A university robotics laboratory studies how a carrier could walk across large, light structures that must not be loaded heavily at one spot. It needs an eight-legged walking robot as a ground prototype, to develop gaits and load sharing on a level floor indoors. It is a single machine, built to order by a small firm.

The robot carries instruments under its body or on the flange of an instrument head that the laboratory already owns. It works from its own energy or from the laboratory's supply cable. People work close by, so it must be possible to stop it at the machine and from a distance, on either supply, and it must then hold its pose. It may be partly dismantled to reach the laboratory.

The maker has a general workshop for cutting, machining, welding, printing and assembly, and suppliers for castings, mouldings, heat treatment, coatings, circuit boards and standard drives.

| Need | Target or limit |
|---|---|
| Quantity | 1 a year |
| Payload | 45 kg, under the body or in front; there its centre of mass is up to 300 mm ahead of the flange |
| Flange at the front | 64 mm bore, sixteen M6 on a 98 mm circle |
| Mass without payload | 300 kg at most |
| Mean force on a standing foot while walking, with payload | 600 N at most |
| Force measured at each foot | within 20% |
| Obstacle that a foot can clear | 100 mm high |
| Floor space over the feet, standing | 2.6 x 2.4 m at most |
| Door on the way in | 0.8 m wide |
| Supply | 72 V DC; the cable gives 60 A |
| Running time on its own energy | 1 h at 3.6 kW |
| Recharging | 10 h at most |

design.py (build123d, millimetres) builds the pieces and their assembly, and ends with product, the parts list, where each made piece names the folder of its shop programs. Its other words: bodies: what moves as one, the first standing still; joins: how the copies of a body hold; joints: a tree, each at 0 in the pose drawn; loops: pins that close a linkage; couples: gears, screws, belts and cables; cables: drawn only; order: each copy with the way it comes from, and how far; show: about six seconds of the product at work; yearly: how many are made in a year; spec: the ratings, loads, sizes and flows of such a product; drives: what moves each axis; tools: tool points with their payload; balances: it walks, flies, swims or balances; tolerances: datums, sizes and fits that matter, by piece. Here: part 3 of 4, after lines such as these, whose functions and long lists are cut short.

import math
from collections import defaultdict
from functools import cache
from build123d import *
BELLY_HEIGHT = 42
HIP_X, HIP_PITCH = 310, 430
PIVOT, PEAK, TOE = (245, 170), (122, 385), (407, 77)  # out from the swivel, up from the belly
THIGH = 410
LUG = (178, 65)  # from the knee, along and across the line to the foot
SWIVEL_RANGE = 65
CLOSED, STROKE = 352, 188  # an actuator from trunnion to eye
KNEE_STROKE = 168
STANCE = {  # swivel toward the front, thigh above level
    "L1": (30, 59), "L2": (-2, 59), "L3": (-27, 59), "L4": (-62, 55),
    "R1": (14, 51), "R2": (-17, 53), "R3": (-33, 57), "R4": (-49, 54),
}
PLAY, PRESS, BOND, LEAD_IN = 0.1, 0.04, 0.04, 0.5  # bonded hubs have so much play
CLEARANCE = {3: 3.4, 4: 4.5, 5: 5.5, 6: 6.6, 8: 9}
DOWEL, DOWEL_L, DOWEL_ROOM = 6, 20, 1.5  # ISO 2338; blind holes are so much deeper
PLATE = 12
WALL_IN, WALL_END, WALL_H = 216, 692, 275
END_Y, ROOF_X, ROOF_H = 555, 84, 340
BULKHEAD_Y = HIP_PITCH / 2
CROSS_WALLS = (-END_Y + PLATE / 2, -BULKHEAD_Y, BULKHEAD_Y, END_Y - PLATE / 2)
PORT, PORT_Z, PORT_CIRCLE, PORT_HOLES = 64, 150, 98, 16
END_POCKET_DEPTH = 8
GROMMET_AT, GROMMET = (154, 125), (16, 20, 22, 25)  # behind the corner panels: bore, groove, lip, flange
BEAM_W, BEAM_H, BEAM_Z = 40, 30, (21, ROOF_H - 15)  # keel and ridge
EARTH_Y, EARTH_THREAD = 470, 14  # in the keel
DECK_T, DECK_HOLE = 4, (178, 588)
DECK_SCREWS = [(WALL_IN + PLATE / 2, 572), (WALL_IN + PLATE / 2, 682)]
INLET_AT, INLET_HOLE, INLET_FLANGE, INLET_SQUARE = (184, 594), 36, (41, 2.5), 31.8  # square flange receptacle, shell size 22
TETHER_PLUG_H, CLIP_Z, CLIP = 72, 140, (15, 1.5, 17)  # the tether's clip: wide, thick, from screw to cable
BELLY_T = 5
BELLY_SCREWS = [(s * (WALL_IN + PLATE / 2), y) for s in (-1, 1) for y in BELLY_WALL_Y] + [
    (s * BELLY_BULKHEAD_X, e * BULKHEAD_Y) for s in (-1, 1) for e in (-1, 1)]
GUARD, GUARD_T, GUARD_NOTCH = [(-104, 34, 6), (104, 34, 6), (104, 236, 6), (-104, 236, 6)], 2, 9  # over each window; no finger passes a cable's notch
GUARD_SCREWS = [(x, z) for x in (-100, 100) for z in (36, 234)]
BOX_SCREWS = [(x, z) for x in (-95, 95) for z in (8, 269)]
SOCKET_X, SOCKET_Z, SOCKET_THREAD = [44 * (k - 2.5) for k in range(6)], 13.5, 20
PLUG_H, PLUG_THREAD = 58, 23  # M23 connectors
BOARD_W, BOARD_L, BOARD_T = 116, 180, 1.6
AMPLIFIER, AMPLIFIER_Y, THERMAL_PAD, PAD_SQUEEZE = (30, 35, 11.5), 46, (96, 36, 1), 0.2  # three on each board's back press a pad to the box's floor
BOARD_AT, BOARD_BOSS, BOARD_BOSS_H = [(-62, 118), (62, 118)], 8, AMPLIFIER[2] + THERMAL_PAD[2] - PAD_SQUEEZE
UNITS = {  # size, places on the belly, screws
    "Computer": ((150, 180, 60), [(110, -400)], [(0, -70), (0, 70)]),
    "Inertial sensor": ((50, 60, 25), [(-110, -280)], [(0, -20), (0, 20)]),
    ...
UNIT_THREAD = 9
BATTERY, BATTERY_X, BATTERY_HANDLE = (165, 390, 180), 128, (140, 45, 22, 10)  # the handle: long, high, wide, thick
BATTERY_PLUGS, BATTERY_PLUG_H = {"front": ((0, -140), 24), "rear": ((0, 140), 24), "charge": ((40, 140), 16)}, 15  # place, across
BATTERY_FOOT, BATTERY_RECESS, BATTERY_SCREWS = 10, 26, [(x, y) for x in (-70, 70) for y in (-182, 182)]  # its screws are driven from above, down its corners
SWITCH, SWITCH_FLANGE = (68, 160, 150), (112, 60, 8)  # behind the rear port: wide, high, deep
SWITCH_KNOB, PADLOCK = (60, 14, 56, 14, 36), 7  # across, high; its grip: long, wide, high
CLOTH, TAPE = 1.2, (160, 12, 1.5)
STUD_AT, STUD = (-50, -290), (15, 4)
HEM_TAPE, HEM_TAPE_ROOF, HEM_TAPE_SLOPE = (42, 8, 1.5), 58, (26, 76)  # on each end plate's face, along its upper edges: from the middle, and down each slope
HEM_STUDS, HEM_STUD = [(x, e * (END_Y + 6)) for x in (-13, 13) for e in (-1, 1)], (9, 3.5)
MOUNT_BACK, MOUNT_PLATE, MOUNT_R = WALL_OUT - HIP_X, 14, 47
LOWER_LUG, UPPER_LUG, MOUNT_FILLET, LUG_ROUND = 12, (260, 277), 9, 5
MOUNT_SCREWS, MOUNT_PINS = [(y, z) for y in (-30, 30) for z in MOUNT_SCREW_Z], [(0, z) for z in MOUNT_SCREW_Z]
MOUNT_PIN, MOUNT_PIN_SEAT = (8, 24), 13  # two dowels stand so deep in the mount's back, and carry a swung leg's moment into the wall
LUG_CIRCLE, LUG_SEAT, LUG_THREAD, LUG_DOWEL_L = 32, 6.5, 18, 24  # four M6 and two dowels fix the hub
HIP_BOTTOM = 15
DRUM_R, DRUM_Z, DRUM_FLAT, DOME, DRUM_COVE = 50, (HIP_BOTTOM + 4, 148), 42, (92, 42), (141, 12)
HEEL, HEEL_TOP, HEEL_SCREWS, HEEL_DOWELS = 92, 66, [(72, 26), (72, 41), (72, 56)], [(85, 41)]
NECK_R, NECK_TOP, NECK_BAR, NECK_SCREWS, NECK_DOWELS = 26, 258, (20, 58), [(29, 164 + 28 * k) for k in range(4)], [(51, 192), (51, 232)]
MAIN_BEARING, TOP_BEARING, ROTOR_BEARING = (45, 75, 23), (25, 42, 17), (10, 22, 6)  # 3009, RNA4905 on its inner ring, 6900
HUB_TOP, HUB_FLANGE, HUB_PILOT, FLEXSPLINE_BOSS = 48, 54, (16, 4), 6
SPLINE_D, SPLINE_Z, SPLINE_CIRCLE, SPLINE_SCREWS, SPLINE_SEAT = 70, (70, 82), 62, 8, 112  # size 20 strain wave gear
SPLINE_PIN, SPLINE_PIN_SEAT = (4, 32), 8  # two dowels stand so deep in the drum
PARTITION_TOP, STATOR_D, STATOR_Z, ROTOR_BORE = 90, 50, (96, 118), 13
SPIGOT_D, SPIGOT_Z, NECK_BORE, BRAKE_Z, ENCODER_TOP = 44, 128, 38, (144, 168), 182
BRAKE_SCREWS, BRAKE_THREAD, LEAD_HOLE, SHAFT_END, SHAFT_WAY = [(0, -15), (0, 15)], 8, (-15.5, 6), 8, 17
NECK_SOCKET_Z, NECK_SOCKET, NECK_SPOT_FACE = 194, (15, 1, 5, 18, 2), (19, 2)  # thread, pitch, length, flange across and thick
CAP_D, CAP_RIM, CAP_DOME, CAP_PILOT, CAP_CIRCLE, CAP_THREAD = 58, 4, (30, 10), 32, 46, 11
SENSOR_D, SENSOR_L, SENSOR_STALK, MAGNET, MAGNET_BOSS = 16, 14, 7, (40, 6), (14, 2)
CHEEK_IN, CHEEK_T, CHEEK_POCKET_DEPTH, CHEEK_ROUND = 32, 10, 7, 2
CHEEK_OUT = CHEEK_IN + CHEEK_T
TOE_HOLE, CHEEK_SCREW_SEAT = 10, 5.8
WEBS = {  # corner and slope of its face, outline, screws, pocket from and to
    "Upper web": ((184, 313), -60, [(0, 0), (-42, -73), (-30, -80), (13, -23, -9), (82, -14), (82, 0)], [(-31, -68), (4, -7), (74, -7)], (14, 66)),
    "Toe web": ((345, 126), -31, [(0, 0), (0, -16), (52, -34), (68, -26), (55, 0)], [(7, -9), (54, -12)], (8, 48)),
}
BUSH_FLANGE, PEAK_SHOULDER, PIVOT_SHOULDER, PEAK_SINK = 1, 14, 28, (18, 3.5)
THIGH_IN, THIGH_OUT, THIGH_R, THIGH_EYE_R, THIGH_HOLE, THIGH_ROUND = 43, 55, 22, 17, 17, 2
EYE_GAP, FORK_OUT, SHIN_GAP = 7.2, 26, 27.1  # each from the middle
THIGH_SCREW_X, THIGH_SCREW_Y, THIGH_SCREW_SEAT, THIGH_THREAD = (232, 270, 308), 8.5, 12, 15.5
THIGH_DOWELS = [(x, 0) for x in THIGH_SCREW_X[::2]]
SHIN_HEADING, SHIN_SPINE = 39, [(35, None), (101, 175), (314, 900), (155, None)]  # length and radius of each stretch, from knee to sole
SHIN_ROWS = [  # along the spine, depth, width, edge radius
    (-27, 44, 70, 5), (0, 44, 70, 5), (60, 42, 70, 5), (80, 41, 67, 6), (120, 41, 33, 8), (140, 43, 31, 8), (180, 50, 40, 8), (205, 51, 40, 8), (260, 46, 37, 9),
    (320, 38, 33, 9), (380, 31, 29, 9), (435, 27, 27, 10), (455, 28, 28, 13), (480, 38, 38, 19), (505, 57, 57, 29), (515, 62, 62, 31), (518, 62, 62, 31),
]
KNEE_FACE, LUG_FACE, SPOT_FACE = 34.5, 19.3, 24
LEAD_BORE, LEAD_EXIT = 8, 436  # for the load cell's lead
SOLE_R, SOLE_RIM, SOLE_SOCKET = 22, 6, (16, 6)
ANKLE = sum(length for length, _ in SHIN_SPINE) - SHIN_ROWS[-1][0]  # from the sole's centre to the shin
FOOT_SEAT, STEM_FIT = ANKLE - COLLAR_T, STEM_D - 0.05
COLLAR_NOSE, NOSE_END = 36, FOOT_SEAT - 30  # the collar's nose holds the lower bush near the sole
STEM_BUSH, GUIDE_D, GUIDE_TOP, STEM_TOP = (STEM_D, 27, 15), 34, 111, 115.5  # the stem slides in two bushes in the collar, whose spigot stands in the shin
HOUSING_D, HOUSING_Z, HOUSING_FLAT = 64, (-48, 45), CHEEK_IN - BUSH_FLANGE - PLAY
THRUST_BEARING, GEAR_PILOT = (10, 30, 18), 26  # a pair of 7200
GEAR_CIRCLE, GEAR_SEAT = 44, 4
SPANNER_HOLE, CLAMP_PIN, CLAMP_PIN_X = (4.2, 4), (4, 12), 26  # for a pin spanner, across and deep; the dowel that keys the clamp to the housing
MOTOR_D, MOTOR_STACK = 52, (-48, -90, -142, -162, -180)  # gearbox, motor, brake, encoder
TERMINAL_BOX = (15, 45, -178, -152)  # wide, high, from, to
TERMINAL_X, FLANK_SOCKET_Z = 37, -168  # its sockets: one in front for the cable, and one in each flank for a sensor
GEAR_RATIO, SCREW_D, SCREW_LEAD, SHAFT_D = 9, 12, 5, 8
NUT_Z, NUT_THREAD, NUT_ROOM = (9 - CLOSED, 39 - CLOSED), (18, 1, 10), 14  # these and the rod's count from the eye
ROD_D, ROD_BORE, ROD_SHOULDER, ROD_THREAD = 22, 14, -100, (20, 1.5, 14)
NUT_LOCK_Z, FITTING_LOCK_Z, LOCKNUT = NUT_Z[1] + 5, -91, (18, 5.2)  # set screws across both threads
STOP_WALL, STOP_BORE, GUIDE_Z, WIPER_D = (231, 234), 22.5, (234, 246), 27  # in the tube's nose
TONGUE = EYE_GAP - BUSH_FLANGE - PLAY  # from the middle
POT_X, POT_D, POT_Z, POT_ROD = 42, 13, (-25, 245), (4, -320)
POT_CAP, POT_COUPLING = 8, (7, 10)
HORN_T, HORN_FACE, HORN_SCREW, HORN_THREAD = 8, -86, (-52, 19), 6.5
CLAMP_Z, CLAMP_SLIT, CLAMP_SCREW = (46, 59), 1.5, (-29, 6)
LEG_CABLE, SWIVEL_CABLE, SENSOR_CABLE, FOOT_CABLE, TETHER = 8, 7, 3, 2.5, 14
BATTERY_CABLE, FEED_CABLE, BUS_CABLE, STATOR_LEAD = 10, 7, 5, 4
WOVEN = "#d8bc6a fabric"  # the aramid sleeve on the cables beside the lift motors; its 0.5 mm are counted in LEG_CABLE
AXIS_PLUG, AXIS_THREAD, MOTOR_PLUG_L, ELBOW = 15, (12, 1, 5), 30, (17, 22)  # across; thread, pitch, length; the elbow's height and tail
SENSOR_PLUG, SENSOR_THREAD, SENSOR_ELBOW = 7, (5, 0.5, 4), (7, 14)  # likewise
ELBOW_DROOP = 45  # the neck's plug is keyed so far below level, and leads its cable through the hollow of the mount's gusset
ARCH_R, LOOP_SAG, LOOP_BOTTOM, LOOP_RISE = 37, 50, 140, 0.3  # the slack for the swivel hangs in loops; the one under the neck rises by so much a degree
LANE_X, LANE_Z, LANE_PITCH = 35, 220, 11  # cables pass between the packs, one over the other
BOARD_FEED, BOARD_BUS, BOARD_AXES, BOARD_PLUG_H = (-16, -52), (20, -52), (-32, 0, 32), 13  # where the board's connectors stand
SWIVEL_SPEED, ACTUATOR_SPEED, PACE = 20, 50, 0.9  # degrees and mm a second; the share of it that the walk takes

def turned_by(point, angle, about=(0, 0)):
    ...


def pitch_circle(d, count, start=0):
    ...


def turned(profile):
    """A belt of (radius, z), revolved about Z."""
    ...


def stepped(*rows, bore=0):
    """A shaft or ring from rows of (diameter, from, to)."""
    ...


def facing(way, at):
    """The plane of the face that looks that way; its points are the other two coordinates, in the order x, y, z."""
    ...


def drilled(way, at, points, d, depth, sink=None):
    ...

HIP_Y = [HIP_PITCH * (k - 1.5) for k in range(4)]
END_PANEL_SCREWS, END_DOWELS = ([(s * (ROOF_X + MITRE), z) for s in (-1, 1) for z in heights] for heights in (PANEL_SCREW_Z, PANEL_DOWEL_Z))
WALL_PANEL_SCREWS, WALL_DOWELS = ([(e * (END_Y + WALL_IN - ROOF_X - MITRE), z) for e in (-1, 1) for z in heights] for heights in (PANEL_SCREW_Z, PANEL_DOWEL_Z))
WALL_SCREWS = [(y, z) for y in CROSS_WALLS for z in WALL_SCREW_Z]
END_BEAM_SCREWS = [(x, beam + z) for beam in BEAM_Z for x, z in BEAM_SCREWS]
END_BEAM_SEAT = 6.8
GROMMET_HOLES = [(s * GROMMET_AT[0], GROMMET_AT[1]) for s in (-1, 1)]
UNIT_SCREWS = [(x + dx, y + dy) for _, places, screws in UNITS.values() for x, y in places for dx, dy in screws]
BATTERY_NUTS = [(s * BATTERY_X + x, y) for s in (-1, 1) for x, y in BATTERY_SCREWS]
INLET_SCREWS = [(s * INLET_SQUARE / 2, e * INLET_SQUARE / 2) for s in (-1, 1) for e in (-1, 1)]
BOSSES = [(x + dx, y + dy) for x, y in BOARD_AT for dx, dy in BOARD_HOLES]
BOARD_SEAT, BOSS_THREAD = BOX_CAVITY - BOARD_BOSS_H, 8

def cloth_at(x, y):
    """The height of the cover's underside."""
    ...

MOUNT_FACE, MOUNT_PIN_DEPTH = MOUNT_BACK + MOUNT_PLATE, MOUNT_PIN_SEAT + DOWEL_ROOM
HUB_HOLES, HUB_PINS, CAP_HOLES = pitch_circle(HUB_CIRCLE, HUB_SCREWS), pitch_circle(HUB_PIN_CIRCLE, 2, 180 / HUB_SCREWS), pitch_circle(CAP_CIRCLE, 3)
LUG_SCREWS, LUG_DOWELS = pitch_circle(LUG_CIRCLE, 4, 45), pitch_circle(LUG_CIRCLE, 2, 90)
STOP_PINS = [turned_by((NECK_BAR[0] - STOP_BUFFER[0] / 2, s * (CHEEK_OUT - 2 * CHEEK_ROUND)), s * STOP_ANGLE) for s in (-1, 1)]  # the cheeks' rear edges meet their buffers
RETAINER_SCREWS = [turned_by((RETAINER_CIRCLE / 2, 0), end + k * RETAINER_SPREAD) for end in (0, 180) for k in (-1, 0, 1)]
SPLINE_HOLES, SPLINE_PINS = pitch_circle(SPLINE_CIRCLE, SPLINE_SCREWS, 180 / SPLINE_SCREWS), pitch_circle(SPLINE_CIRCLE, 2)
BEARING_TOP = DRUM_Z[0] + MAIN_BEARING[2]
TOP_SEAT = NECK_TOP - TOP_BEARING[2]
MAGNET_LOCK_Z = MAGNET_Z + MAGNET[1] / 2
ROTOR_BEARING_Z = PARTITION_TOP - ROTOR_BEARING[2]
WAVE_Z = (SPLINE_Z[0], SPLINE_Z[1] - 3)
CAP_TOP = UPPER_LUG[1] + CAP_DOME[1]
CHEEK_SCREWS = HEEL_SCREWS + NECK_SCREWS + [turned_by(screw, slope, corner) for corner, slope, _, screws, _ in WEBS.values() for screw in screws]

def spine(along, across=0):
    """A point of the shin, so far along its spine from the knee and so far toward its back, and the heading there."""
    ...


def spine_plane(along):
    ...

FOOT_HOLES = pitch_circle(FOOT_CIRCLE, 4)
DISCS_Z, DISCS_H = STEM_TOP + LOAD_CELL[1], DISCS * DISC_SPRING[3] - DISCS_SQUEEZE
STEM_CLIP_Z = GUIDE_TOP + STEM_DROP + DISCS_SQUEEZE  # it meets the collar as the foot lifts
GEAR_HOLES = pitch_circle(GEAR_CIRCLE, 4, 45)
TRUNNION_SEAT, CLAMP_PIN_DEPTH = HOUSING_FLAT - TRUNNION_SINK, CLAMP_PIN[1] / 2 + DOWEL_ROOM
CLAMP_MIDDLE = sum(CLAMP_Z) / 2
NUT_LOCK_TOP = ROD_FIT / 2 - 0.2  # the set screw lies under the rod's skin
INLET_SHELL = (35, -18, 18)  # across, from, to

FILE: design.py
@cache
def make_tether_inlet():
    with BuildPart() as inlet:
        with BuildSketch():
            RectangleRounded(INLET_FLANGE[0], INLET_FLANGE[0], 4)
            with Locations(*INLET_SCREWS):
                Circle(CLEARANCE[3] / 2, mode=Mode.SUBTRACT)
        extrude(amount=INLET_FLANGE[1])
        add(stepped(INLET_SHELL))
    return inlet.part


@cache
def make_tether_plug():
    """With its coupling nut, back shell and cable clamp."""
    across, _, mouth = INLET_SHELL
    return turned([(across / 2, 7), (20, 7), (20, 26), (17, 28), (17, 46), (13, 54), (13, TETHER_PLUG_H - 2), (11, TETHER_PLUG_H), (0, TETHER_PLUG_H), (0, mouth), (across / 2, mouth)])


@cache
def make_tether_clip():
    """A P-clip; its tab lies on Z = 0, round the screw, and the cable runs along Y."""
    wide, thick, reach = CLIP
    with BuildPart() as clip:
        with BuildSketch(Plane.XZ):
            with Locations((-reach, TETHER / 2 + thick)):
                Circle(TETHER / 2 + thick)
            with Locations((-reach, 0)):
                Rectangle(reach + PLATE / 2, 2 * thick, align=(Align.MIN, Align.MIN))
            with Locations((-reach, TETHER / 2 + thick)):
                Circle(TETHER / 2, mode=Mode.SUBTRACT)
        extrude(amount=wide / 2, both=True)
        add(drilled("-Z", 0, [(0, 0)], CLEARANCE[4], 2 * thick), mode=Mode.SUBTRACT)
    return clip.part


@cache
def make_earth_lug():
    """Its barrel points to -Y."""
    with BuildPart() as lug:
        with BuildSketch():
            Circle(5)
            Rectangle(6, 10, align=(Align.CENTER, Align.MAX))
            Circle(CLEARANCE[4] / 2, mode=Mode.SUBTRACT)
        extrude(amount=1)
        with BuildSketch(Plane.XZ.offset(8)):
            with Locations((0, 4)):
                Circle(4)
        extrude(amount=12)
    return lug.part


@cache
def make_stop_button():
    return turned([(0, -30), (SOCKET_THREAD / 2, -30), (SOCKET_THREAD / 2, 0), (14, 0), (14, 8), (9, 8), (9, 18), (16, 18), (12, 24, 4), (0, 30)])


@cache
def make_unit(name):
    """A case that is screwed to the belly from below."""
    size, _, screws = UNITS[name]
    with BuildPart() as case:
        with BuildSketch():
            RectangleRounded(*size[:2], 6)
        extrude(amount=size[2])
        add(drilled("-Z", 0, screws, 5, UNIT_THREAD), mode=Mode.SUBTRACT)
    return case.part


@cache
def make_battery():
    """With its handle, and touch-proof plugs for its poles and for the charger."""
    (length, high, wide, thick), top = BATTERY_HANDLE, BATTERY[2]
    with BuildPart() as pack:
        with BuildSketch(Plane.YZ):
            with Locations((0, top)):
                RectangleRounded(length, 2 * high, 2 * thick)
                RectangleRounded(length - 2 * thick, 2 * (high - thick), thick, mode=Mode.SUBTRACT)
        extrude(amount=wide / 2, both=True)
        with BuildSketch():
            RectangleRounded(*BATTERY[:2], 6)
        extrude(amount=top)
        with BuildSketch(Plane.XY.offset(BATTERY_FOOT)):
            with Locations(*BATTERY_SCREWS):
                Rectangle(BATTERY_RECESS, BATTERY_RECESS)
        extrude(amount=top, mode=Mode.SUBTRACT)
        with BuildSketch(Plane.XY.offset(top)):
            for at, across in BATTERY_PLUGS.values():
                with Locations(at):
                    Circle(across / 2)
        extrude(amount=BATTERY_PLUG_H)
        add(drilled("-Z", 0, BATTERY_SCREWS, CLEARANCE[6], BATTERY_FOOT), mode=Mode.SUBTRACT)
    return pack.part


SWITCH_SCREWS = [at for k, at in enumerate(pitch_circle(PORT_CIRCLE, PORT_HOLES)) if k % 8 in (1, 7)]


@cache
def make_main_switch():
    """Its flange lies on Z = 0, inside the rear plate; its handle stands out through the port, and takes a padlock."""
    across, high, *grip = SWITCH_KNOB
    with BuildPart() as switch:
        for *size, deep in (SWITCH, SWITCH_FLANGE):
            with BuildSketch():
                RectangleRounded(*size, 6)
            extrude(amount=-deep)
        add(stepped((across, 0, high)))
        with BuildSketch(Plane.XY.offset(high)):
            SlotOverall(*grip[:2], rotation=90)
        extrude(amount=grip[2] - high)
        add(drilled("+X", grip[1] / 2, [(-grip[0] / 4, (high + grip[2]) / 2)], PADLOCK, grip[1]), mode=Mode.SUBTRACT)
        add(drilled("+Z", 0, SWITCH_SCREWS, CLEARANCE[6], SWITCH_FLANGE[2]), mode=Mode.SUBTRACT)
    return switch.part


@cache
def make_press_stud(d, high):
    return turned([(0, 0), (d / 2, 0), (d / 2, 1), (d / 4, 1), (d / 4, high - 1, 1), (0, high)])


@cache
def make_grommet():
    bore, groove, lip, flange = GROMMET
    floor = PLATE - END_POCKET_DEPTH
    return stepped((lip, -2, 0), (groove, 0, floor), (flange, floor, floor + 2), bore=bore)


@cache
def make_block(size):
    """A tape, a pad or a module; it stands on Z = 0."""
    with BuildPart() as block:
        Box(*size, align=(Align.CENTER, Align.CENTER, Align.MIN))
    return block.part


# ================================================================ where each copy stands, and the order of assembly
PLACES, BODIES = defaultdict(list), defaultdict(list)
JOINS, JOINTS, LOOPS, COUPLES, DRIVES, CABLES = [], [], [], [], [], []
BODY = Pos(0, 0, BELLY_HEIGHT)
OVER = Rot(180, 0, 0)
UP, DOWN, OUT, BACK = (0, 0, 1), (0, 0, -1), (1, 0, 0), (-1, 0, 0)


def put(piece, body, *places):
    """Sets copies of a piece on a body, and gives their names."""
    first = len(PLACES[piece]) + 1
    PLACES[piece] += places
    names = [f"{piece}-{first + k}" for k in range(len(places))]
    BODIES[body] += names
    return names


def point(frame, *at):
    return [*(frame * Pos(*at)).position]


def direction(frame, way):
    return [*((frame * Pos(*way)).position - frame.position).normalized()]


def step(copies, frame=BODY, way=UP, travel=60):
    return {"put": copies, "from": direction(frame, way), "travel": travel}


def group(name, steps, frame, way, travel):
    return [{"group": name, "steps": steps}, step(["@" + name], frame, way, travel)]


def screws(piece, body, frame, way, at, points, travel=None):
    """The step that drives screws into the face that looks that way."""
    places = [frame * facing(way, at)(p).location for p in points]
    return step(put(piece, body, *places), places[0], UP, travel or int(piece.split("x")[1].split(",")[0]) + 10)


def join(how, copies, *others):
    JOINS.extend([copy, other, how] for copy in copies for other in others)
    return copies


def dowels(piece, body, frame, way, at, points, seat):
    """The step that drives dowels into the seat, flush with the face that looks that way."""
    places = [frame * facing(way, at)(p).location * OVER for p in points]
    return step(join("press", put(piece, body, *places), seat), places[0], DOWN, 30)


def bearing(piece, frame, inner, outer):
    """Both rings of a bearing; inner and outer are each a body and, unless it slides, the copy that the ring is pressed to."""
    return [ring for side, (body, *seat) in (("inner", inner), ("outer", outer)) for ring in join("press", put(f"{piece} {side} ring", body, frame), *seat)]


def hinge(name, base, moves, frame, way=UP, **more):
    JOINTS.append({"name": name, "type": "hinge", "on": base, "moves": moves, "at": point(frame, 0, 0, 0), "axis": direction(frame, way), **more})


def side_frame(s):
    """On a side wall's inner face: X along the body, Y up, Z outward."""
    return BODY * Plane((s * WALL_IN, 0, 0), x_dir=(0, s, 0), z_dir=(s, 0, 0)).location


def cross_frame(y, e):
    """Of a plate across the body that is centred on y and faces along e."""
    return BODY * Plane((0, y - e * PLATE / 2, 0), x_dir=(-e, 0, 0), z_dir=(0, e, 0)).location


def end_frame(e):
    return cross_frame(e * (END_Y - PLATE / 2), e)


def build_frame():
    steps = [step(put("Bulkhead", "frame", *[cross_frame(e * BULKHEAD_Y, e) for e in (-1, 1)]))]
    for z, way in zip(BEAM_Z, (DOWN, UP)):
        steps.append(step(put("Beam", "frame", BODY * Pos(0, 0, z) * Rot(90, 0, 0)), BODY, way))
        if way == DOWN:
            steps += [step(put("Earth lug", "frame", EARTH_LUG), travel=20), screws("Earth screw M4x12", "frame", EARTH_LUG, "+Z", 1, [(0, 0)])]
    panels = {}
    for e in (-1, 1):
        end = end_frame(e)
        steps += [step(put("End plate", "frame", end), end), screws("Screw M5x20", "frame", end, "+Z", END_BEAM_SEAT, END_BEAM_SCREWS)]
        if e > 0:
            steps.append(step(put("Grommet", "frame", *[end * Pos(*at) for at in GROMMET_HOLES]), end, UP, 20))
        for s in (-1, 1):
            panel = BODY * Plane((s * ROOF_X, e * END_Y, 0 if s * e < 0 else WALL_H), x_dir=(s, e, 0), z_dir=(-s, e, 0)).location
            [panels[s, e]] = put("Corner panel", "frame", panel)
            steps.append(step([panels[s, e]], panel))
        steps.append(screws("Screw M6x25", "frame", end, "-Z", 0, END_PANEL_SCREWS))
        steps += [dowels("Dowel 6x20", "frame", end, "-Z", 0, [at for at in END_DOWELS if at[0] * s * e < 0], panels[s, e]) for s in (-1, 1)]
    for s in (-1, 1):
        wall = side_frame(s)
        steps += [step(put("Side wall", "frame", wall), wall), screws("Countersunk screw M6x25", "frame", wall, "+Z", PLATE, WALL_SCREWS + WALL_PANEL_SCREWS)]
        steps += [dowels("Dowel 6x20", "frame", wall, "+Z", PLATE, [at for at in WALL_DOWELS if at[0] * s * e > 0], panels[s, e]) for e in (-1, 1)]
    return steps


def box_frame(s, y):
    return side_frame(s) * Pos(s * y, 0, PLATE)


def board_frame(box, at):
    return box * Pos(*at, BOARD_SEAT) * Rot(0, 180, 0)


def socket_frame(box, x):
    return box * facing("+Y", WALL_H)((x, SOCKET_Z)).location


def build_drive_box(s, y):
    box = box_frame(s, y)
    [case] = put("Drive box", "frame", box)
    steps = [step([case])]
    for frame in (board_frame(box, at) for at in BOARD_AT):
        [board] = put("Drive board", "frame", frame)
        amplifiers = join("solder", put("Servo amplifier", "frame", *[frame * Pos(x, AMPLIFIER_Y) * OVER for x in BOARD_AXES]), board)
        steps += [step(join("glue", put("Thermal pad", "frame", frame * Pos(0, AMPLIFIER_Y, -BOARD_BOSS_H)), case), box, DOWN),
                  *group(f"drive board {len(PLACES['Drive board'])}", [step([board]), step(amplifiers, frame, DOWN, 20)], box, DOWN, 60)]
    steps += [screws("Screw M3x6", "frame", box, "-Z", BOARD_SEAT - BOARD_T, BOSSES), step(put("Socket", "frame", *[socket_frame(box, x) for x in SOCKET_X]))]
    return [*group(f"drive box {len(PLACES['Drive box'])}", steps, box, UP, 60), screws("Screw M5x20", "frame", box, "-Z", -PLATE, BOX_SCREWS),
            step(put("Window guard", "frame", box * Pos(0, 0, -PLATE - GUARD_T)), box, DOWN, 20), screws("Screw M4x12", "frame", box, "-Z", -PLATE - GUARD_T, GUARD_SCREWS)]


DECK_TOP = WALL_H + DECK_T
TETHER_INLET, STOP_BUTTON = BODY * Pos(*INLET_AT, DECK_TOP), BODY * Pos(-DECK_HOLE[0], DECK_HOLE[1], DECK_TOP)
TETHER_CLIP = BODY * Plane((WALL_IN + PLATE / 2, WALL_END, CLIP_Z), x_dir=(1, 0, 0), z_dir=(0, 1, 0)).location
EARTH_LUG, MAIN_SWITCH = BODY * Pos(0, EARTH_Y, BEAM_Z[0] + BEAM_H / 2), end_frame(1) * Pos(0, PORT_Z)


def build_electrics():
    [belly] = put("Belly plate", "frame", BODY * Pos(0, 0, -BELLY_T))
    nuts = join("press", put("Press nut M6", "frame", *[BODY * Pos(*at, -BELLY_T) for at in BATTERY_NUTS]), belly)
    way_in = [[0, -60, 0], [SWITCH_FLANGE[0] / 2 + BEAM_W, 0, 0], [0, 0, ROOF_H]]  # past the ridge
    steps = [{"put": put("Main switch", "frame", MAIN_SWITCH), "path": way_in}, screws("Screw M6x20", "frame", MAIN_SWITCH, "-Z", -SWITCH_FLANGE[2], SWITCH_SCREWS),
             *group("belly", [step([belly]), step(nuts, BODY, DOWN, 10)], BODY, DOWN, 30), screws("Countersunk screw M5x12", "frame", BODY, "-Z", -BELLY_T, BELLY_SCREWS)]
    steps += [step(put(name, "frame", *[BODY * Pos(*at) for at in places]), travel=ROOF_H) for name, (_, places, _) in UNITS.items()]
    steps += [screws("Countersunk screw M5x12", "frame", BODY, "-Z", -BELLY_T, UNIT_SCREWS),
              step(put("Battery", "frame", *[BODY * Pos(s * BATTERY_X, 0) for s in (-1, 1)]), travel=ROOF_H), screws("Screw M6x20", "frame", BODY, "+Z", BATTERY_FOOT, BATTERY_NUTS, ROOF_H),
              step(put("Inlet deck", "frame", BODY * Pos(0, 0, WALL_H)) + put("Corner deck", "frame", BODY * Pos(0, 0, DECK_TOP) * Rot(0, 180, 0))),
              screws("Screw M4x12", "frame", BODY, "+Z", DECK_TOP, [(s * x, y) for s in (-1, 1) for x, y in DECK_SCREWS]),
              step(put("Tether inlet", "frame", TETHER_INLET) + put("Stop button", "frame", STOP_BUTTON)), screws("Screw M3x6", "frame", TETHER_INLET, "+Z", INLET_FLANGE[1], INLET_SCREWS),
              step(put("Tether clip", "frame", TETHER_CLIP), TETHER_CLIP, UP, 20), screws("Screw M4x12", "frame", TETHER_CLIP, "+Z", 2 * CLIP[1], [(0, 0)])]
    return steps


def on_cloth(x, y):
    """A place on the cover, square to it."""
    up = (cloth_at(x - 0.5, y) - cloth_at(x + 0.5, y), cloth_at(x, y - 0.5) - cloth_at(x, y + 0.5), 1)
    return BODY * Plane((x, y, cloth_at(x, y) + CLOTH - PLAY), z_dir=up).location


def build_top():
    plugs = put("Plug", "frame", *PLACES["Socket"]) + put("Tether plug", "frame", TETHER_INLET)
    tapes = put("Hook-and-loop tape", "frame", *[BODY * Pos(0, y, ROOF_H) for y in CROSS_WALLS[::3]])
    slope, inset, steps = bearing_of((ROOF_X, ROOF_H), (WALL_IN, WALL_H)), HEM_TAPE[1] / 2 + 1, [step(plugs), step(tapes)]
    strips = [((HEM_TAPE_ROOF, ROOF_H - inset), 0), *[(turned_by((along, -inset), slope, (ROOF_X, ROOF_H)), slope) for along in HEM_TAPE_SLOPE]]
    for e, tape, plate in zip((-1, 1), tapes, ("End plate-1", "End plate-2")):
        hem = put("Hem tape", "frame", *[end_frame(e) * Pos(s * x, z, PLATE) * Rot(0, 0, s * lean) for (x, z), lean in strips for s in (-1, 1)])
        join("glue", [tape, *hem], plate)
        steps.append(step(hem, end_frame(e), UP, 10))
    cloth = join("sew", put("Cover", "frame", BODY), *tapes)
    studs = put("Press stud", "frame", on_cloth(*STUD_AT)) + put("Hem stud", "frame", *[on_cloth(*at) for at in HEM_STUDS])
    on_cover = [step(cloth), step(join("sew", put("Seam tape", "frame", BODY), *cloth), travel=30), step(join("glue", studs, *cloth), travel=30)]
    return steps + group("cover", on_cover, BODY, UP, 120)


NECK_FACE = facing("-X", NECK_SPOT_FACE[1] - NECK_R)((0, NECK_SOCKET_Z)).location


def build_swivel(leg, mount, hip):
    """The steps that build the swivel's housing aside, and those that fix it between the mount's lugs."""
    body, spin = f"{leg} hip", f"{leg} swivel rotor"
    [drum], [neck], [plate] = (put(piece, body, hip) for piece in ("Swivel drum", "Swivel neck", "Partition"))
    [hub], [cap], [shaft] = put("Swivel hub", "frame", mount), put("Swivel cap", "frame", mount), put("Rotor shaft", spin, hip)
    stator, rotor = join("glue", put("Swivel stator", body, hip), drum), join("glue", put("Swivel rotor", spin, hip), shaft)
    wave, flexspline = put("Wave generator", spin, hip), put("Flexspline", "frame", mount)
    lower = bearing("Rotor bearing", hip * Pos(0, 0, ROTOR_BEARING_Z), (spin, shaft), (body, plate))
    upper = bearing("Rotor bearing", hip * Pos(0, 0, SPIGOT_Z), (spin, shaft), (body,))
    main = bearing("Main bearing", hip * Pos(0, 0, DRUM_Z[0]), ("frame", hub), (body, drum))
    race, needles = bearing("Top bearing", hip * Pos(0, 0, TOP_SEAT), ("frame", cap), (body, neck))
    brake = put("Swivel brake", body, hip) + put("Brake disc", spin, hip) + put("Swivel encoder", body, hip)
    in_plate = [step([plate]), step(lower, hip, UP, 20), step(join("snap", put("Rotor circlip", body, hip * Pos(0, 0, PARTITION_TOP)), plate), hip, UP, 10)]
    on_shaft = [step([shaft]), step(rotor, hip, UP, 100), step(upper, hip), *group(f"{leg} partition", in_plate, hip, DOWN, 30), step(wave, hip, DOWN, 20),
                step(put("Wave screw", spin, hip * Pos(0, 0, WAVE_Z[0]) * OVER), hip, DOWN, 20)]
    in_drum = [step([drum]), step(stator, hip, DOWN, 120), dowels("Dowel 4x32", body, hip, "-Z", PARTITION_TOP + SPLINE_PIN_SEAT - SPLINE_PIN[1], SPLINE_PINS, drum) | {"travel": 90}]
    on_hub = [step([hub]), step(main, hip), step(join("snap", put("Circlip", "frame", mount * Pos(0, 0, BEARING_TOP)), hub), mount, UP, 20), step(flexspline, mount, UP, 20),
              dowels("Dowel 3x12", "frame", mount, "+Z", HUB_TOP + FLEXSPLINE_BOSS, HUB_PINS, hub), screws("Screw M5x16, 12.9, thread lock", "frame", mount, "+Z", HUB_TOP + FLEXSPLINE_BOSS, HUB_HOLES)]
    # The gear is meshed in the open: both splines first, then the wave generator is eased in as it turns. The drum comes down over it, guided by its dowels.
    housing = [*on_hub, step(put("Circular spline", body, hip), hip, UP, 30), *group(f"{leg} swivel rotor", on_shaft, hip, UP, 30), *group(f"{leg} swivel drum", in_drum, hip, UP, 170),
               screws("Screw M4x40, 12.9, thread lock", body, hip, "+Z", SPLINE_SEAT, SPLINE_HOLES), step(put("Bearing retainer", body, hip * Pos(0, 0, HIP_BOTTOM)), hip, DOWN, 20),
               screws("Countersunk screw M4x12, thread lock", body, hip, "-Z", HIP_BOTTOM, RETAINER_SCREWS),
               step(put("Spring washer", body, hip * Pos(0, 0, SPIGOT_Z + ROTOR_BEARING[2])), hip), step([neck], hip, UP, 70),
               step(brake, hip, UP, 130), screws("Screw M3x30", body, hip, "+Z", BRAKE_Z[1], BRAKE_SCREWS, 130),
               step(put("Neck socket", body, hip * NECK_FACE), hip, BACK, 20),
               step(put("Sensor magnet", body, hip), hip), screws("Set screw M4x5, thread lock", body, hip, "-X", -MAGNET[0] / 2 - 5, [(0, MAGNET_LOCK_Z)]), step([needles], hip)]
    on_cap = [step([cap]), step([race], mount, DOWN, 30), step(join("glue", put("Swivel sensor", "frame", mount), cap), mount, DOWN)]
    fixing = [dowels("Pull dowel 6x24", "frame", mount, "-Z", 0, LUG_DOWELS, hub), screws("Screw M6x20, 12.9, thread lock", "frame", mount, "-Z", LUG_SEAT, LUG_SCREWS),
              *group(f"{leg} swivel cap", on_cap, mount, UP, 50),
              screws("Countersunk screw M4x12, thread lock", "frame", mount, "+Z", UPPER_LUG[1] + CAP_RIM, CAP_HOLES)]
    swivel = STANCE[leg][0]
    hinge(f"{leg} swivel", "frame", body, mount * Pos(0, 0, BEARING_TOP), UP if leg[0] == "L" else DOWN, range=[-SWIVEL_RANGE - swivel, SWIVEL_RANGE - swivel])
    hinge(spin, body, spin, hip * Pos(0, 0, PARTITION_TOP), UP if leg[0] == "L" else DOWN)
    COUPLES.append({"follows": spin, "drive": f"{leg} swivel", "ratio": 160, "between": wave + flexspline, "unit": True})
    DRIVES.append({"joint": f"{leg} swivel", "by": stator + rotor, "rated": 52, "peak": 120, "speed": SWIVEL_SPEED, "brake": True})
    return housing, fixing, drum, neck


def build_actuator(name, bracket, barrel, length, stroke, swing, sleeved):
    """The steps that build a linear actuator aside."""
    case, slide, spindle, spin = (f"{name} {link}" for link in ("barrel", "rod", "screw", "rotor"))
    eye = barrel * Pos(0, 0, length)
    [housing], [tube], [clamp] = (put(piece, case, barrel) for piece in ("Actuator housing", "Actuator tube", "Sensor clamp"))
    [screw], [carrier], [rotor] = put("Ball screw", spindle, barrel), put("Planet carrier", spindle, barrel), put("Motor rotor", spin, barrel)
    nut = put("Ball nut", slide, eye)
    motor = [copy for piece in ("Motor stator", "Gearbox", "Motor brake", "Motor encoder", "Terminal box") for copy in put(piece, case, barrel)]
    [rod], [fitting], spacer = put("Rod", slide, eye), put("Rod fitting", slide, eye), STROKE - stroke
    on_screw = [step([screw] + nut + put("Rear buffer", spindle, barrel)), step([rod], barrel, UP, 240),
                screws("Set screw M3x3, thread lock", slide, eye, "-X", -NUT_LOCK_TOP, [(0, NUT_LOCK_Z)]),
                *([step(put("Stroke spacer", slide, eye * Pos(0, 0, NUT_Z[1])), barrel, UP, 240)] if spacer else []),
                step(join("press", put("Front buffer", slide, eye * Pos(0, 0, NUT_Z[1] + spacer)), rod), barrel, UP, 240),
                step(bearing("Thrust bearing", barrel * Pos(0, 0, -THRUST_BEARING[2]), (spindle, screw), (case, housing)), barrel, DOWN),
                step(put("Locknut", spindle, barrel * Pos(0, 0, -THRUST_BEARING[2]) * OVER), barrel, DOWN, 30),
                step(join("press", put("Coupling", spindle, barrel), screw, carrier), barrel, DOWN, 30)]
    in_tube = [step([tube]), *[step(join("press", put(piece, case, barrel), tube), barrel, UP, 40) for piece in ("Rod bush", "Wiper")]]
    flanks = [eye * facing(way, s * (TONGUE + BUSH_FLANGE))((0, 0)).location * OVER for s, way in ((-1, "-Y"), (1, "+Y"))]
    in_eye = [step([fitting]), *[step(join("press", put("Eye bush", slide, flank), fitting), flank, DOWN, 20) for flank in flanks]]
    steps = [step([housing]), *group(f"{name} spindle", on_screw, barrel, UP, 110),
             step(motor + [carrier, rotor], barrel, DOWN, 30), screws("Screw M4x60", case, barrel, "+Z", GEAR_SEAT, GEAR_HOLES),
             *group(f"{name} tube", in_tube, barrel, UP, length), dowels("Dowel 4x12", case, barrel, "+Z", HOUSING_Z[1] + CLAMP_PIN[1] / 2, [(CLAMP_PIN_X, 0)], housing),
             step(join("clamp", [clamp], tube), barrel, UP, length), screws("Screw M4x16", case, barrel, "+Y", CLAMP_SCREW[1], [(CLAMP_SCREW[0], CLAMP_MIDDLE)])]
    if sleeved:
        steps.append({"put": join("press", put("Tube sleeve", case, barrel), tube), "in_place": "wound"})
    [pot_rod] = put("Potentiometer rod", slide, eye * Pos(POT_X, 0, 0))
    horn = step(put("Sensor horn", slide, eye * Plane(x_dir=(0, 0, 1), z_dir=(0, 1, 0), origin=(0, 0, 0)).location), barrel, OUT, 20)
    steps += [step(put("Potentiometer", case, barrel * Pos(POT_X, 0, 0)) + [pot_rod], barrel, UP, length),
              screws("Set screw M4x5, thread lock", case, barrel, "+X", POT_X + POT_D / 2 + 5, [(0, CLAMP_MIDDLE)]),
              *group(f"{name} fitting", in_eye, barrel, UP, 50), screws("Set screw M4x5, thread lock", slide, eye, "-X", -ROD_THREAD[0] / 2 - 5, [(0, FITTING_LOCK_Z)]),
              horn | {"aside": {pot_rod: [POT_COUPLING[1] * v for v in direction(barrel, DOWN)]}}, screws("Screw M3x12", slide, eye, "+X", HORN_SCREW[1], [(0, HORN_SCREW[0])])]
    hinge(f"{name} trunnion", bracket, case, barrel, (0, 1, 0), range=[round(v, 2) for v in swing])
    JOINTS.append({"name": f"{name} actuator", "type": "slide", "on": case, "moves": slide, "at": point(barrel, 0, 0, GUIDE_Z[0]), "axis": direction(barrel, UP),
                   "range": [round(CLOSED - length, 2), round(CLOSED + stroke - length, 2)]})
    hinge(spindle, case, spindle, barrel * Pos(0, 0, -THRUST_BEARING[2] / 2))
    hinge(spin, case, spin, barrel * Pos(0, 0, MOTOR_STACK[1]))
    COUPLES.append({"follows": spindle, "drive": f"{name} actuator", "ratio": -360 / SCREW_LEAD, "between": [screw] + nut, "unit": True})
    COUPLES.append({"follows": spin, "drive": spindle, "ratio": GEAR_RATIO, "between": [rotor, carrier], "unit": True})
    DRIVES.append({"joint": f"{name} actuator", "by": [motor[0], rotor], "rated": 2000, "peak": 3500, "speed": ACTUATOR_SPEED, "brake": True})
    return steps


def corner_angle(a, b, opposite):
    return math.degrees(math.acos((a * a + b * b - opposite * opposite) / (2 * a * b)))


def bearing_of(start, end):
    return math.degrees(math.atan2(end[1] - start[1], end[0] - start[0]))


SOLE_AT = spine(sum(length for length, _ in SHIN_SPINE))[:2]  # the centre of its ball, on the shin


def standing(leg):
    """Knee and lug in the leg's plane, and the shin's slope that sets the sole on the floor."""
    knee_at = turned_by((THIGH, 0), STANCE[leg][1], PIVOT)
    drop = math.degrees(math.asin((knee_at[1] + BELLY_HEIGHT - SOLE_R) / math.hypot(*SOLE_AT))) + bearing_of((0, 0), SOLE_AT)
    return knee_at, turned_by(LUG, -drop, knee_at), drop

def build_leg(leg):
    s, (swivel, lift) = 1 if leg[0] == "R" else -1, STANCE[leg]
    mount = BODY * Pos(s * HIP_X, HIP_Y[int(leg[1]) - 1], 0) * Rot(0, 0, 90 - 90 * s)
    hip = mount * Rot(0, 0, -s * swivel)
    side = hip * Rot(90, 0, 0)
    knee_at, lug_at, drop = standing(leg)
    thigh, shin = side * Pos(*PIVOT) * Rot(0, 0, lift), side * Pos(*knee_at) * Rot(0, 0, -drop)
    along = Plane(origin=(0, 0, 0), x_dir=(0, 1, 0), z_dir=(1, 0, 0)).location
    upper, lower = (side * Pos(*start) * Rot(0, 0, bearing_of(start, end)) * along for start, end in ((PEAK, knee_at), (PIVOT, lug_at)))
    in_hip, in_thigh, in_shin = f"{leg} hip", f"{leg} thigh", f"{leg} shin"
    lifts = [bearing_of(PIVOT, PEAK) - corner_angle(math.dist(PIVOT, PEAK), THIGH, span) - lift for span in (CLOSED + STROKE, CLOSED)]
    bends = [corner_angle(THIGH, math.hypot(*LUG), span) - corner_angle(THIGH, math.hypot(*LUG), math.dist(PIVOT, lug_at)) for span in (CLOSED, CLOSED + KNEE_STROKE)]
    upper_swing = [bearing_of(PEAK, turned_by((THIGH, 0), lift + more, PIVOT)) - bearing_of(PEAK, knee_at) for more in lifts]
    lower_swing = [more + bearing_of(PIVOT, turned_by(LUG, bend - drop, knee_at)) - bearing_of(PIVOT, lug_at) for more, bend in zip(lifts, bends)]

    steps, fixing, drum, neck = build_swivel(leg, mount, hip)
    plugs = wire_leg(leg, s, mount, hip, upper, lower, thigh, shin)
    steps += plugs[in_hip]
    for piece, hand, turn, way in (("Left cheek", 1, Location(), "+Z"), ("Right cheek", -1, OVER, "-Z")):
        [cheek] = put(piece, in_hip, side * Pos(0, 0, hand * CHEEK_IN))
        [sleeve_] = join("press", put("Pivot sleeve", in_hip, side * Pos(*PIVOT) * turn), cheek)
        bushes = [join("press", put("Trunnion bush", in_hip, side * Pos(*at) * turn * Pos(0, 0, CHEEK_IN - BUSH_FLANGE)), seat)[0] for at, seat in ((PEAK, cheek), (PIVOT, sleeve_))]
        steps += group(f"{leg} {piece.lower()}", [step([cheek]), step([sleeve_], side * turn, UP, 30), step(bushes, side * turn, DOWN, 20)], side * turn, UP, 40)
        if hand > 0:
            steps.append(step([put(name, in_hip, side * Pos(*corner) * Rot(0, 0, slope))[0] for name, (corner, slope, *_) in WEBS.items()], side, DOWN, 80))
        steps.append(screws("Screw M4x16", in_hip, side, way, hand * (CHEEK_IN + CHEEK_SCREW_SEAT), CHEEK_SCREWS))
        steps += [dowels("Dowel 6x20", in_hip, side, way, hand * CHEEK_OUT, points, seat) for points, seat in ((HEEL_DOWELS, drum), (NECK_DOWELS, neck))]
        steps.append(step(put("Thrust washer", in_hip, side * Pos(*PIVOT) * turn), side * turn, UP, 20))
        if hand > 0:
            steps += group(f"{leg} knee actuator", build_actuator(f"{leg} knee", in_hip, lower, math.dist(PIVOT, lug_at), KNEE_STROKE, lower_swing, False) + plugs[f"{leg} knee barrel"], side, DOWN, 80)
    for k, half in enumerate((thigh, thigh * OVER)):
        [arm] = put("Thigh half", in_thigh, half)
        fitted = [step([arm]), step(join("press", put("Thigh bearing", in_thigh, half * Pos(0, 0, THIGH_IN)), arm), half, DOWN, 20),
                  step(join("press", put("Knee bush", in_thigh, half * Pos(THIGH, 0, FORK_OUT + BUSH_FLANGE) * OVER), arm), half, UP, 30)]
        if not k:
            fitted.append(dowels("Dowel 6x20", in_thigh, half, "-Z", -DOWEL_L / 2, THIGH_DOWELS, arm))
        steps += group(f"{leg} thigh half {k + 1}", fitted, half, UP, 40)
    for half in (thigh, thigh * OVER):
        steps += [screws("Screw M4x25", in_thigh, half, "+Z", THIGH_SCREW_SEAT, [(x, THIGH_SCREW_Y) for x in THIGH_SCREW_X]),
                  step(put("Pivot screw", f"{leg} knee barrel", half * Pos(0, 0, TRUNNION_SEAT)), half, UP, 45)]
    foot = shin * spine_plane(SHIN_ROWS[-1][0] + ANKLE).location * OVER
    [foot_], [collar] = put("Foot", in_shin, foot), put("Ankle collar", in_shin, foot)
    guides = [step(join("press", put("Stem bush", in_shin, foot * Pos(0, 0, z)), collar), foot, way, 20) for z, way in ((NOSE_END, DOWN), (GUIDE_TOP - STEM_BUSH[2], UP))]
    on_foot = [step([foot_]), step(join("glue", put("Sole", in_shin, foot), foot_), foot, DOWN, 20), *group(f"{leg} ankle collar", [step([collar]), *guides], foot, UP, 80),
               {"put": put("Stem ring", in_shin, foot * Pos(0, 0, STEM_CLIP_Z)), "in_place": "wound"}]
    fitted = [step(put("Shin", in_shin, shin)), step(put("Disc springs", in_shin, foot * Pos(0, 0, DISCS_Z)), foot, DOWN, 50), step(put("Load cell", in_shin, foot), foot, DOWN, 50),
              *group(f"{leg} foot", on_foot, foot, DOWN, 40), screws("Collar screw M4x25, thread lock", in_shin, foot, "-Z", FOOT_SEAT, FOOT_HOLES, ANKLE + 2 * SOLE_R)]
    steps += group(f"{leg} shin", fitted, shin, (0.3, 1, 0), 70)

    def pinned(piece, frame, face):
        return [step(put(piece, in_shin, frame), frame, UP, 80), *[step(put("Pin screw", in_shin, end * Pos(0, 0, face)), end, UP, 20) for end in (frame, frame * OVER)]]

    peak = side * Pos(*PEAK)
    [mount_] = put("Hip mount", "frame", mount)
    stops = dowels("Stop pin", "frame", mount, "+Z", UPPER_LUG[1], STOP_PINS, mount_)
    buffers = [join("press", put("Stop buffer", "frame", mount * Pos(*at)), pin_)[0] for at, pin_ in zip(STOP_PINS, stops["put"])]
    wall_pins = dowels("Dowel 8x24", "frame", mount, "-X", MOUNT_BACK + MOUNT_PIN_SEAT - MOUNT_PIN[1], MOUNT_PINS, mount_)
    order = [*group(f"{leg} hip mount", [step([mount_]), wall_pins, stops, step(buffers, mount, DOWN, 20)], mount, OUT, 60), screws("Screw M8x25", "frame", mount, "+X", MOUNT_FACE, MOUNT_SCREWS),
             *group(f"{leg} leg", steps + pinned("Lug pin", shin * Pos(*LUG), LUG_FACE), hip, OUT, 130), *fixing,
             *group(f"{leg} lift actuator", build_actuator(f"{leg} lift", in_hip, upper, math.dist(PEAK, knee_at), STROKE, upper_swing, True), upper, (1, 0, -0.5), 120),
             *[step(put("Peak screw", f"{leg} lift barrel", end * Pos(0, 0, TRUNNION_SEAT)), end, UP, 30) for end in (peak, peak * OVER)], *pinned("Knee pin", shin, KNEE_FACE)]

    hinge(f"{leg} thigh", in_hip, in_thigh, thigh, range=[round(v, 2) for v in lifts])
    hinge(f"{leg} knee", in_thigh, in_shin, shin, range=[round(v, 2) for v in bends])
    for name, at in (("lift", (0, 0)), ("knee", LUG)):
        LOOPS.append({"between": [f"{leg} {name} rod", in_shin], "at": point(shin, *at), "axis": direction(shin, UP)})
    return order + plugs["frame"] + plugs[f"{leg} lift barrel"]


def cable(d, *stops, finish="black rubber"):
    """Each stop is a body, a frame, a point in that frame, and the cable's way there if it isn't simply on toward the next."""
    points = [Vector(point(frame, *at)) for _, frame, at, *_ in stops]
    runs = [(b - a).normalized() for a, b in zip(points, points[1:])]
    ways = [direction(stop[1], stop[3]) if len(stop) > 3 else direction(Location(), tuple(before + after)) for stop, before, after in zip(stops, runs[:1] + runs, runs + runs[-1:])]
    CABLES.append({"d": d, "finish": finish, "through": [[stop[0], list(at), way] for stop, at, way in zip(stops, points, ways)]})


def on(body, frame, *stops):
    """Stops of a cable on one body: points, or pairs of point and way."""
    return [(body, frame, *(stop if isinstance(stop[0], tuple) else [stop])) for stop in stops]


def wire_leg(leg, s, mount, hip, upper, lower, thigh, shin):
    """Lays the leg's cables, and gives for each body the steps that plug them in."""
    front, box = -s, s if leg[1] in "13" else -s  # across the leg
    out = front if leg[1] == "1" else box  # the first leg's cables pass behind its motor
    in_hip, lift, knee = f"{leg} hip", f"{leg} lift barrel", f"{leg} knee barrel"
    plug_x, plug_z = MOUNT_BACK + SOCKET_Z, WALL_H + PLUG_H
    swivel_y, lift_y, knee_y = (box * (HIP_PITCH / 2 + x) for x in SOCKET_X[:3])
    turn, steps = -s * STANCE[leg][0], defaultdict(list)

    def plug(piece, body, frame, end, way):
        """Sets a plug, and gives the stop at which its cable enters it."""
        steps[body].append(step(put(piece, body, frame), frame, UP, 7))
        return body, frame, end, way

    def motor_plug(body, barrel):
        return plug("Motor plug", body, barrel * Pos(TERMINAL_X, 0, TERMINAL_BOX[3]), (0, 0, MOTOR_PLUG_L), DOWN)

    def sensor_plug(body, frame):
        return plug("Sensor plug", body, frame, (SENSOR_ELBOW[1], 0, SENSOR_ELBOW[0] - SENSOR_PLUG / 2), BACK)

    def flank(barrel, side):
        return barrel * Plane((TERMINAL_X - 1, side * TERMINAL_BOX[0] / 2, FLANK_SOCKET_Z), x_dir=UP, z_dir=(0, side, 0)).location

    def to_bracket(y, k, lane):
        """From the box over an arch, in a loop that holds the slack for the swivel's whole range, and in between the cheeks."""
        arch_r, entry = ARCH_R + 5 * k, (20 + 10 * k, out * (64 + 6 * k), 326 - 10 * k)
        if out == box:
            foot, end = Vector(plug_x + 2 * arch_r, y + box * (16 - 12 * k), plug_z), Vector(*turned_by(entry, turn), plug_z)
            belly = (foot + end) / 2 - Vector(16 - 12 * k + 0.15 * box * turn, 0, LOOP_SAG + 14 * k)
            loop = [((plug_x + arch_r, (y + foot.Y) / 2, plug_z + arch_r), (2 * arch_r, foot.Y - y, 0)), (tuple(foot), DOWN), (tuple(belly), tuple(end - foot))]
        else:
            loop = [((plug_x + 12, y - box * 44, plug_z + 46 + 11 * k), (0.1, -box, 0)), ((-80 - 10 * k, box * 5, 344), (-0.3, -box, -1.1)), ((-70, out * (80 + 11 * k), 274 - 9 * k), (1, 0.5 * out, 0.15))]
        return on("frame", mount, ((plug_x, y, plug_z), UP), *loop) + on(in_hip, hip, (entry, (0.7, -0.65 * out, 0.8)), ((84, out * lane, 328 - 12 * k), (1, -0.3 * out, 0.1)))

    near, far = (25, 12) if out == front else (12, 25)
    cable(LEG_CABLE, *to_bracket(lift_y, 0, near), *on(in_hip, hip, (140, front * 14, 326)),
          *on(lift, upper, (-38, -front * 27, 62), (-6, -front * 43, 74), (24, -front * 39, 48), (34, -front * 25, 0), (36, -front * 9, -60)), motor_plug(lift, upper), finish=WOVEN)
    cable(LEG_CABLE, *to_bracket(knee_y, 1, far), *on(in_hip, hip, (150, -front * 8, 322), (212, -front * 16, 318), (246, -front * 20, 270)),
          *on(knee, lower, (42, front * 20, 8), (35, front * 15, -50)), motor_plug(knee, lower), finish=WOVEN)
    for body, barrel, over in ((lift, upper, 0), (knee, lower, 4)):
        cable(SENSOR_CABLE, *on(body, barrel, ((POT_X, 0, POT_Z[0]), DOWN), (POT_X + over, front * 4, -80), (TERMINAL_X + over, front * 11, -122)), sensor_plug(body, flank(barrel, front)))

    # The swivel's cable hangs in a loop before the box, which rises as the neck winds the cable on.
    elbow = plug("Neck plug", in_hip, hip * NECK_FACE * Pos(0, 0, NECK_SOCKET[4]) * Rot(0, 0, 90 - (90 - ELBOW_DROOP) * box), (ELBOW[1], 0, ELBOW[0] - AXIS_PLUG / 2), BACK)
    low = LOOP_BOTTOM + LOOP_RISE * box * turn
    loop = on("frame", mount, ((plug_x, swivel_y, plug_z), UP), ((plug_x + 21, swivel_y + box * 21, plug_z + 29), (1, box, 0)), ((plug_x + 42, swivel_y + box * 42, plug_z), DOWN),
              ((-30, box * 170, low + 30), DOWN), ((-32, box * 140, low), (0, -box, 0)))
    cable(SWIVEL_CABLE, *loop, elbow)
    in_neck = ((-NECK_BORE / 2, 0, NECK_SOCKET_Z), OUT)  # the socket's pins, for stator, brake and encoder
    cable(STATOR_LEAD, *on(in_hip, hip, in_neck, ((0, -3, NECK_SOCKET_Z), OUT), ((14, 0, NECK_SOCKET_Z + 14), UP), ((0, 4, NECK_SOCKET_Z + 28), BACK), ((-14, 6, NECK_SOCKET_Z + 14), DOWN),
                           *[((LEAD_HOLE[0], 0, z), DOWN) for z in (BRAKE_Z[1], SPIGOT_Z)], ((-17.5, 0, STATOR_Z[1]), DOWN)))
    cable(FOOT_CABLE, *on(in_hip, hip, in_neck, ((-7, -8, NECK_SOCKET_Z - 4), (0.5, -1, -0.8)), ((-5, -14, BRAKE_Z[1]), DOWN)))
    cable(FOOT_CABLE, *on(in_hip, hip, in_neck, ((-5, 2, ENCODER_TOP), DOWN)))
    cable(SENSOR_CABLE, *on("frame", mount, ((plug_x, swivel_y - box * 4, plug_z), UP), (plug_x + 2, swivel_y - box * 22, plug_z + 17), ((plug_x + 4, swivel_y - box * 39, plug_z - 8), DOWN),
                            ((-48, box * 42, UPPER_LUG[1] + 3), (1, -box * 0.5, 0)), ((4, box * 38, UPPER_LUG[1] + 3), OUT), ((27, box * 20, CAP_TOP), (0, -box, 0.2))),
          sensor_plug("frame", mount * Pos(0, 0, CAP_TOP) * Rot(0, 0, box * 20)))

    # The load cell's lead is taped along shin and thigh. Its slack for the knee's whole range lies free in the crook, and in an arch in each of the thigh's forks
    in_bore = [(*spine(along)[:2], 0) for along in (SHIN_ROWS[-1][0] + ANKLE - DISCS_Z, LEAD_EXIT + 12)]
    on_shin = [(*spine(along, across)[:2], z) for along, across, z in ((LEAD_EXIT - 8, 0, 8), (340, 0, 8), (280, -4, 10), (255, -10, 22), (205, -16, 23), (140, -18, 19), (105, -28, 13), (45, -25, 0))]
    on_thigh = [((x, y, 0), BACK) for x, y in ((352, 5), (316, -20), (224, -20), (180, 24))]
    cable(FOOT_CABLE, *on(f"{leg} shin", shin, *in_bore, *on_shin), *on(f"{leg} thigh", thigh, *on_thigh),
          *on(knee, lower, (60, -front * 12, 70), (48, -front * 14, 20), (37, -front * 12, -60)), sensor_plug(knee, flank(lower, -front)), finish="#b8741a plastic")
    return steps


def unit_top(name, x=0, y=0, copy=0):
    size, places, _ = UNITS[name]
    return places[copy][0] + x, places[copy][1] + y, size[2]


def arch(d, start, end, height, *between):
    """A cable in the body, from the top of one unit to the top of another."""
    between = between or [((start[0] + end[0]) / 2, (start[1] + end[1]) / 2, height)]
    cable(d, *on("frame", BODY, (start, UP), *between, (end, DOWN)))


def along_body(x, z, start, end):
    """Points in the windows of the bulkheads that lie between two places."""
    way = 1 if end > start else -1
    return [((x, way * y, z), (0, way, 0)) for y in (-BULKHEAD_Y, BULKHEAD_Y) if way * start < y < way * end]


def between_packs(s, lane, start, end):
    """The same, in a lane beside the body's middle, from which the packs lift clear."""
    return along_body(s * LANE_X, LANE_Z + lane * LANE_PITCH, start, end)


def battery_plug(s, name):
    (x, y), _ = BATTERY_PLUGS[name]
    return s * BATTERY_X + x, y, BATTERY[2] + BATTERY_PLUG_H


def from_switch(d, face, at, *stops, **finish):
    """A cable from a place on the main switch's front, or on its left or right side."""
    y, z = END_Y - PLATE - SWITCH[2], PORT_Z + at[1]
    start = ((at[0], y, z), (0, -1, 0)) if face == "front" else ((face * SWITCH[0] / 2, y + at[0], z), (face, 0, 0))
    cable(d, *on("frame", BODY, start, *stops), **finish)
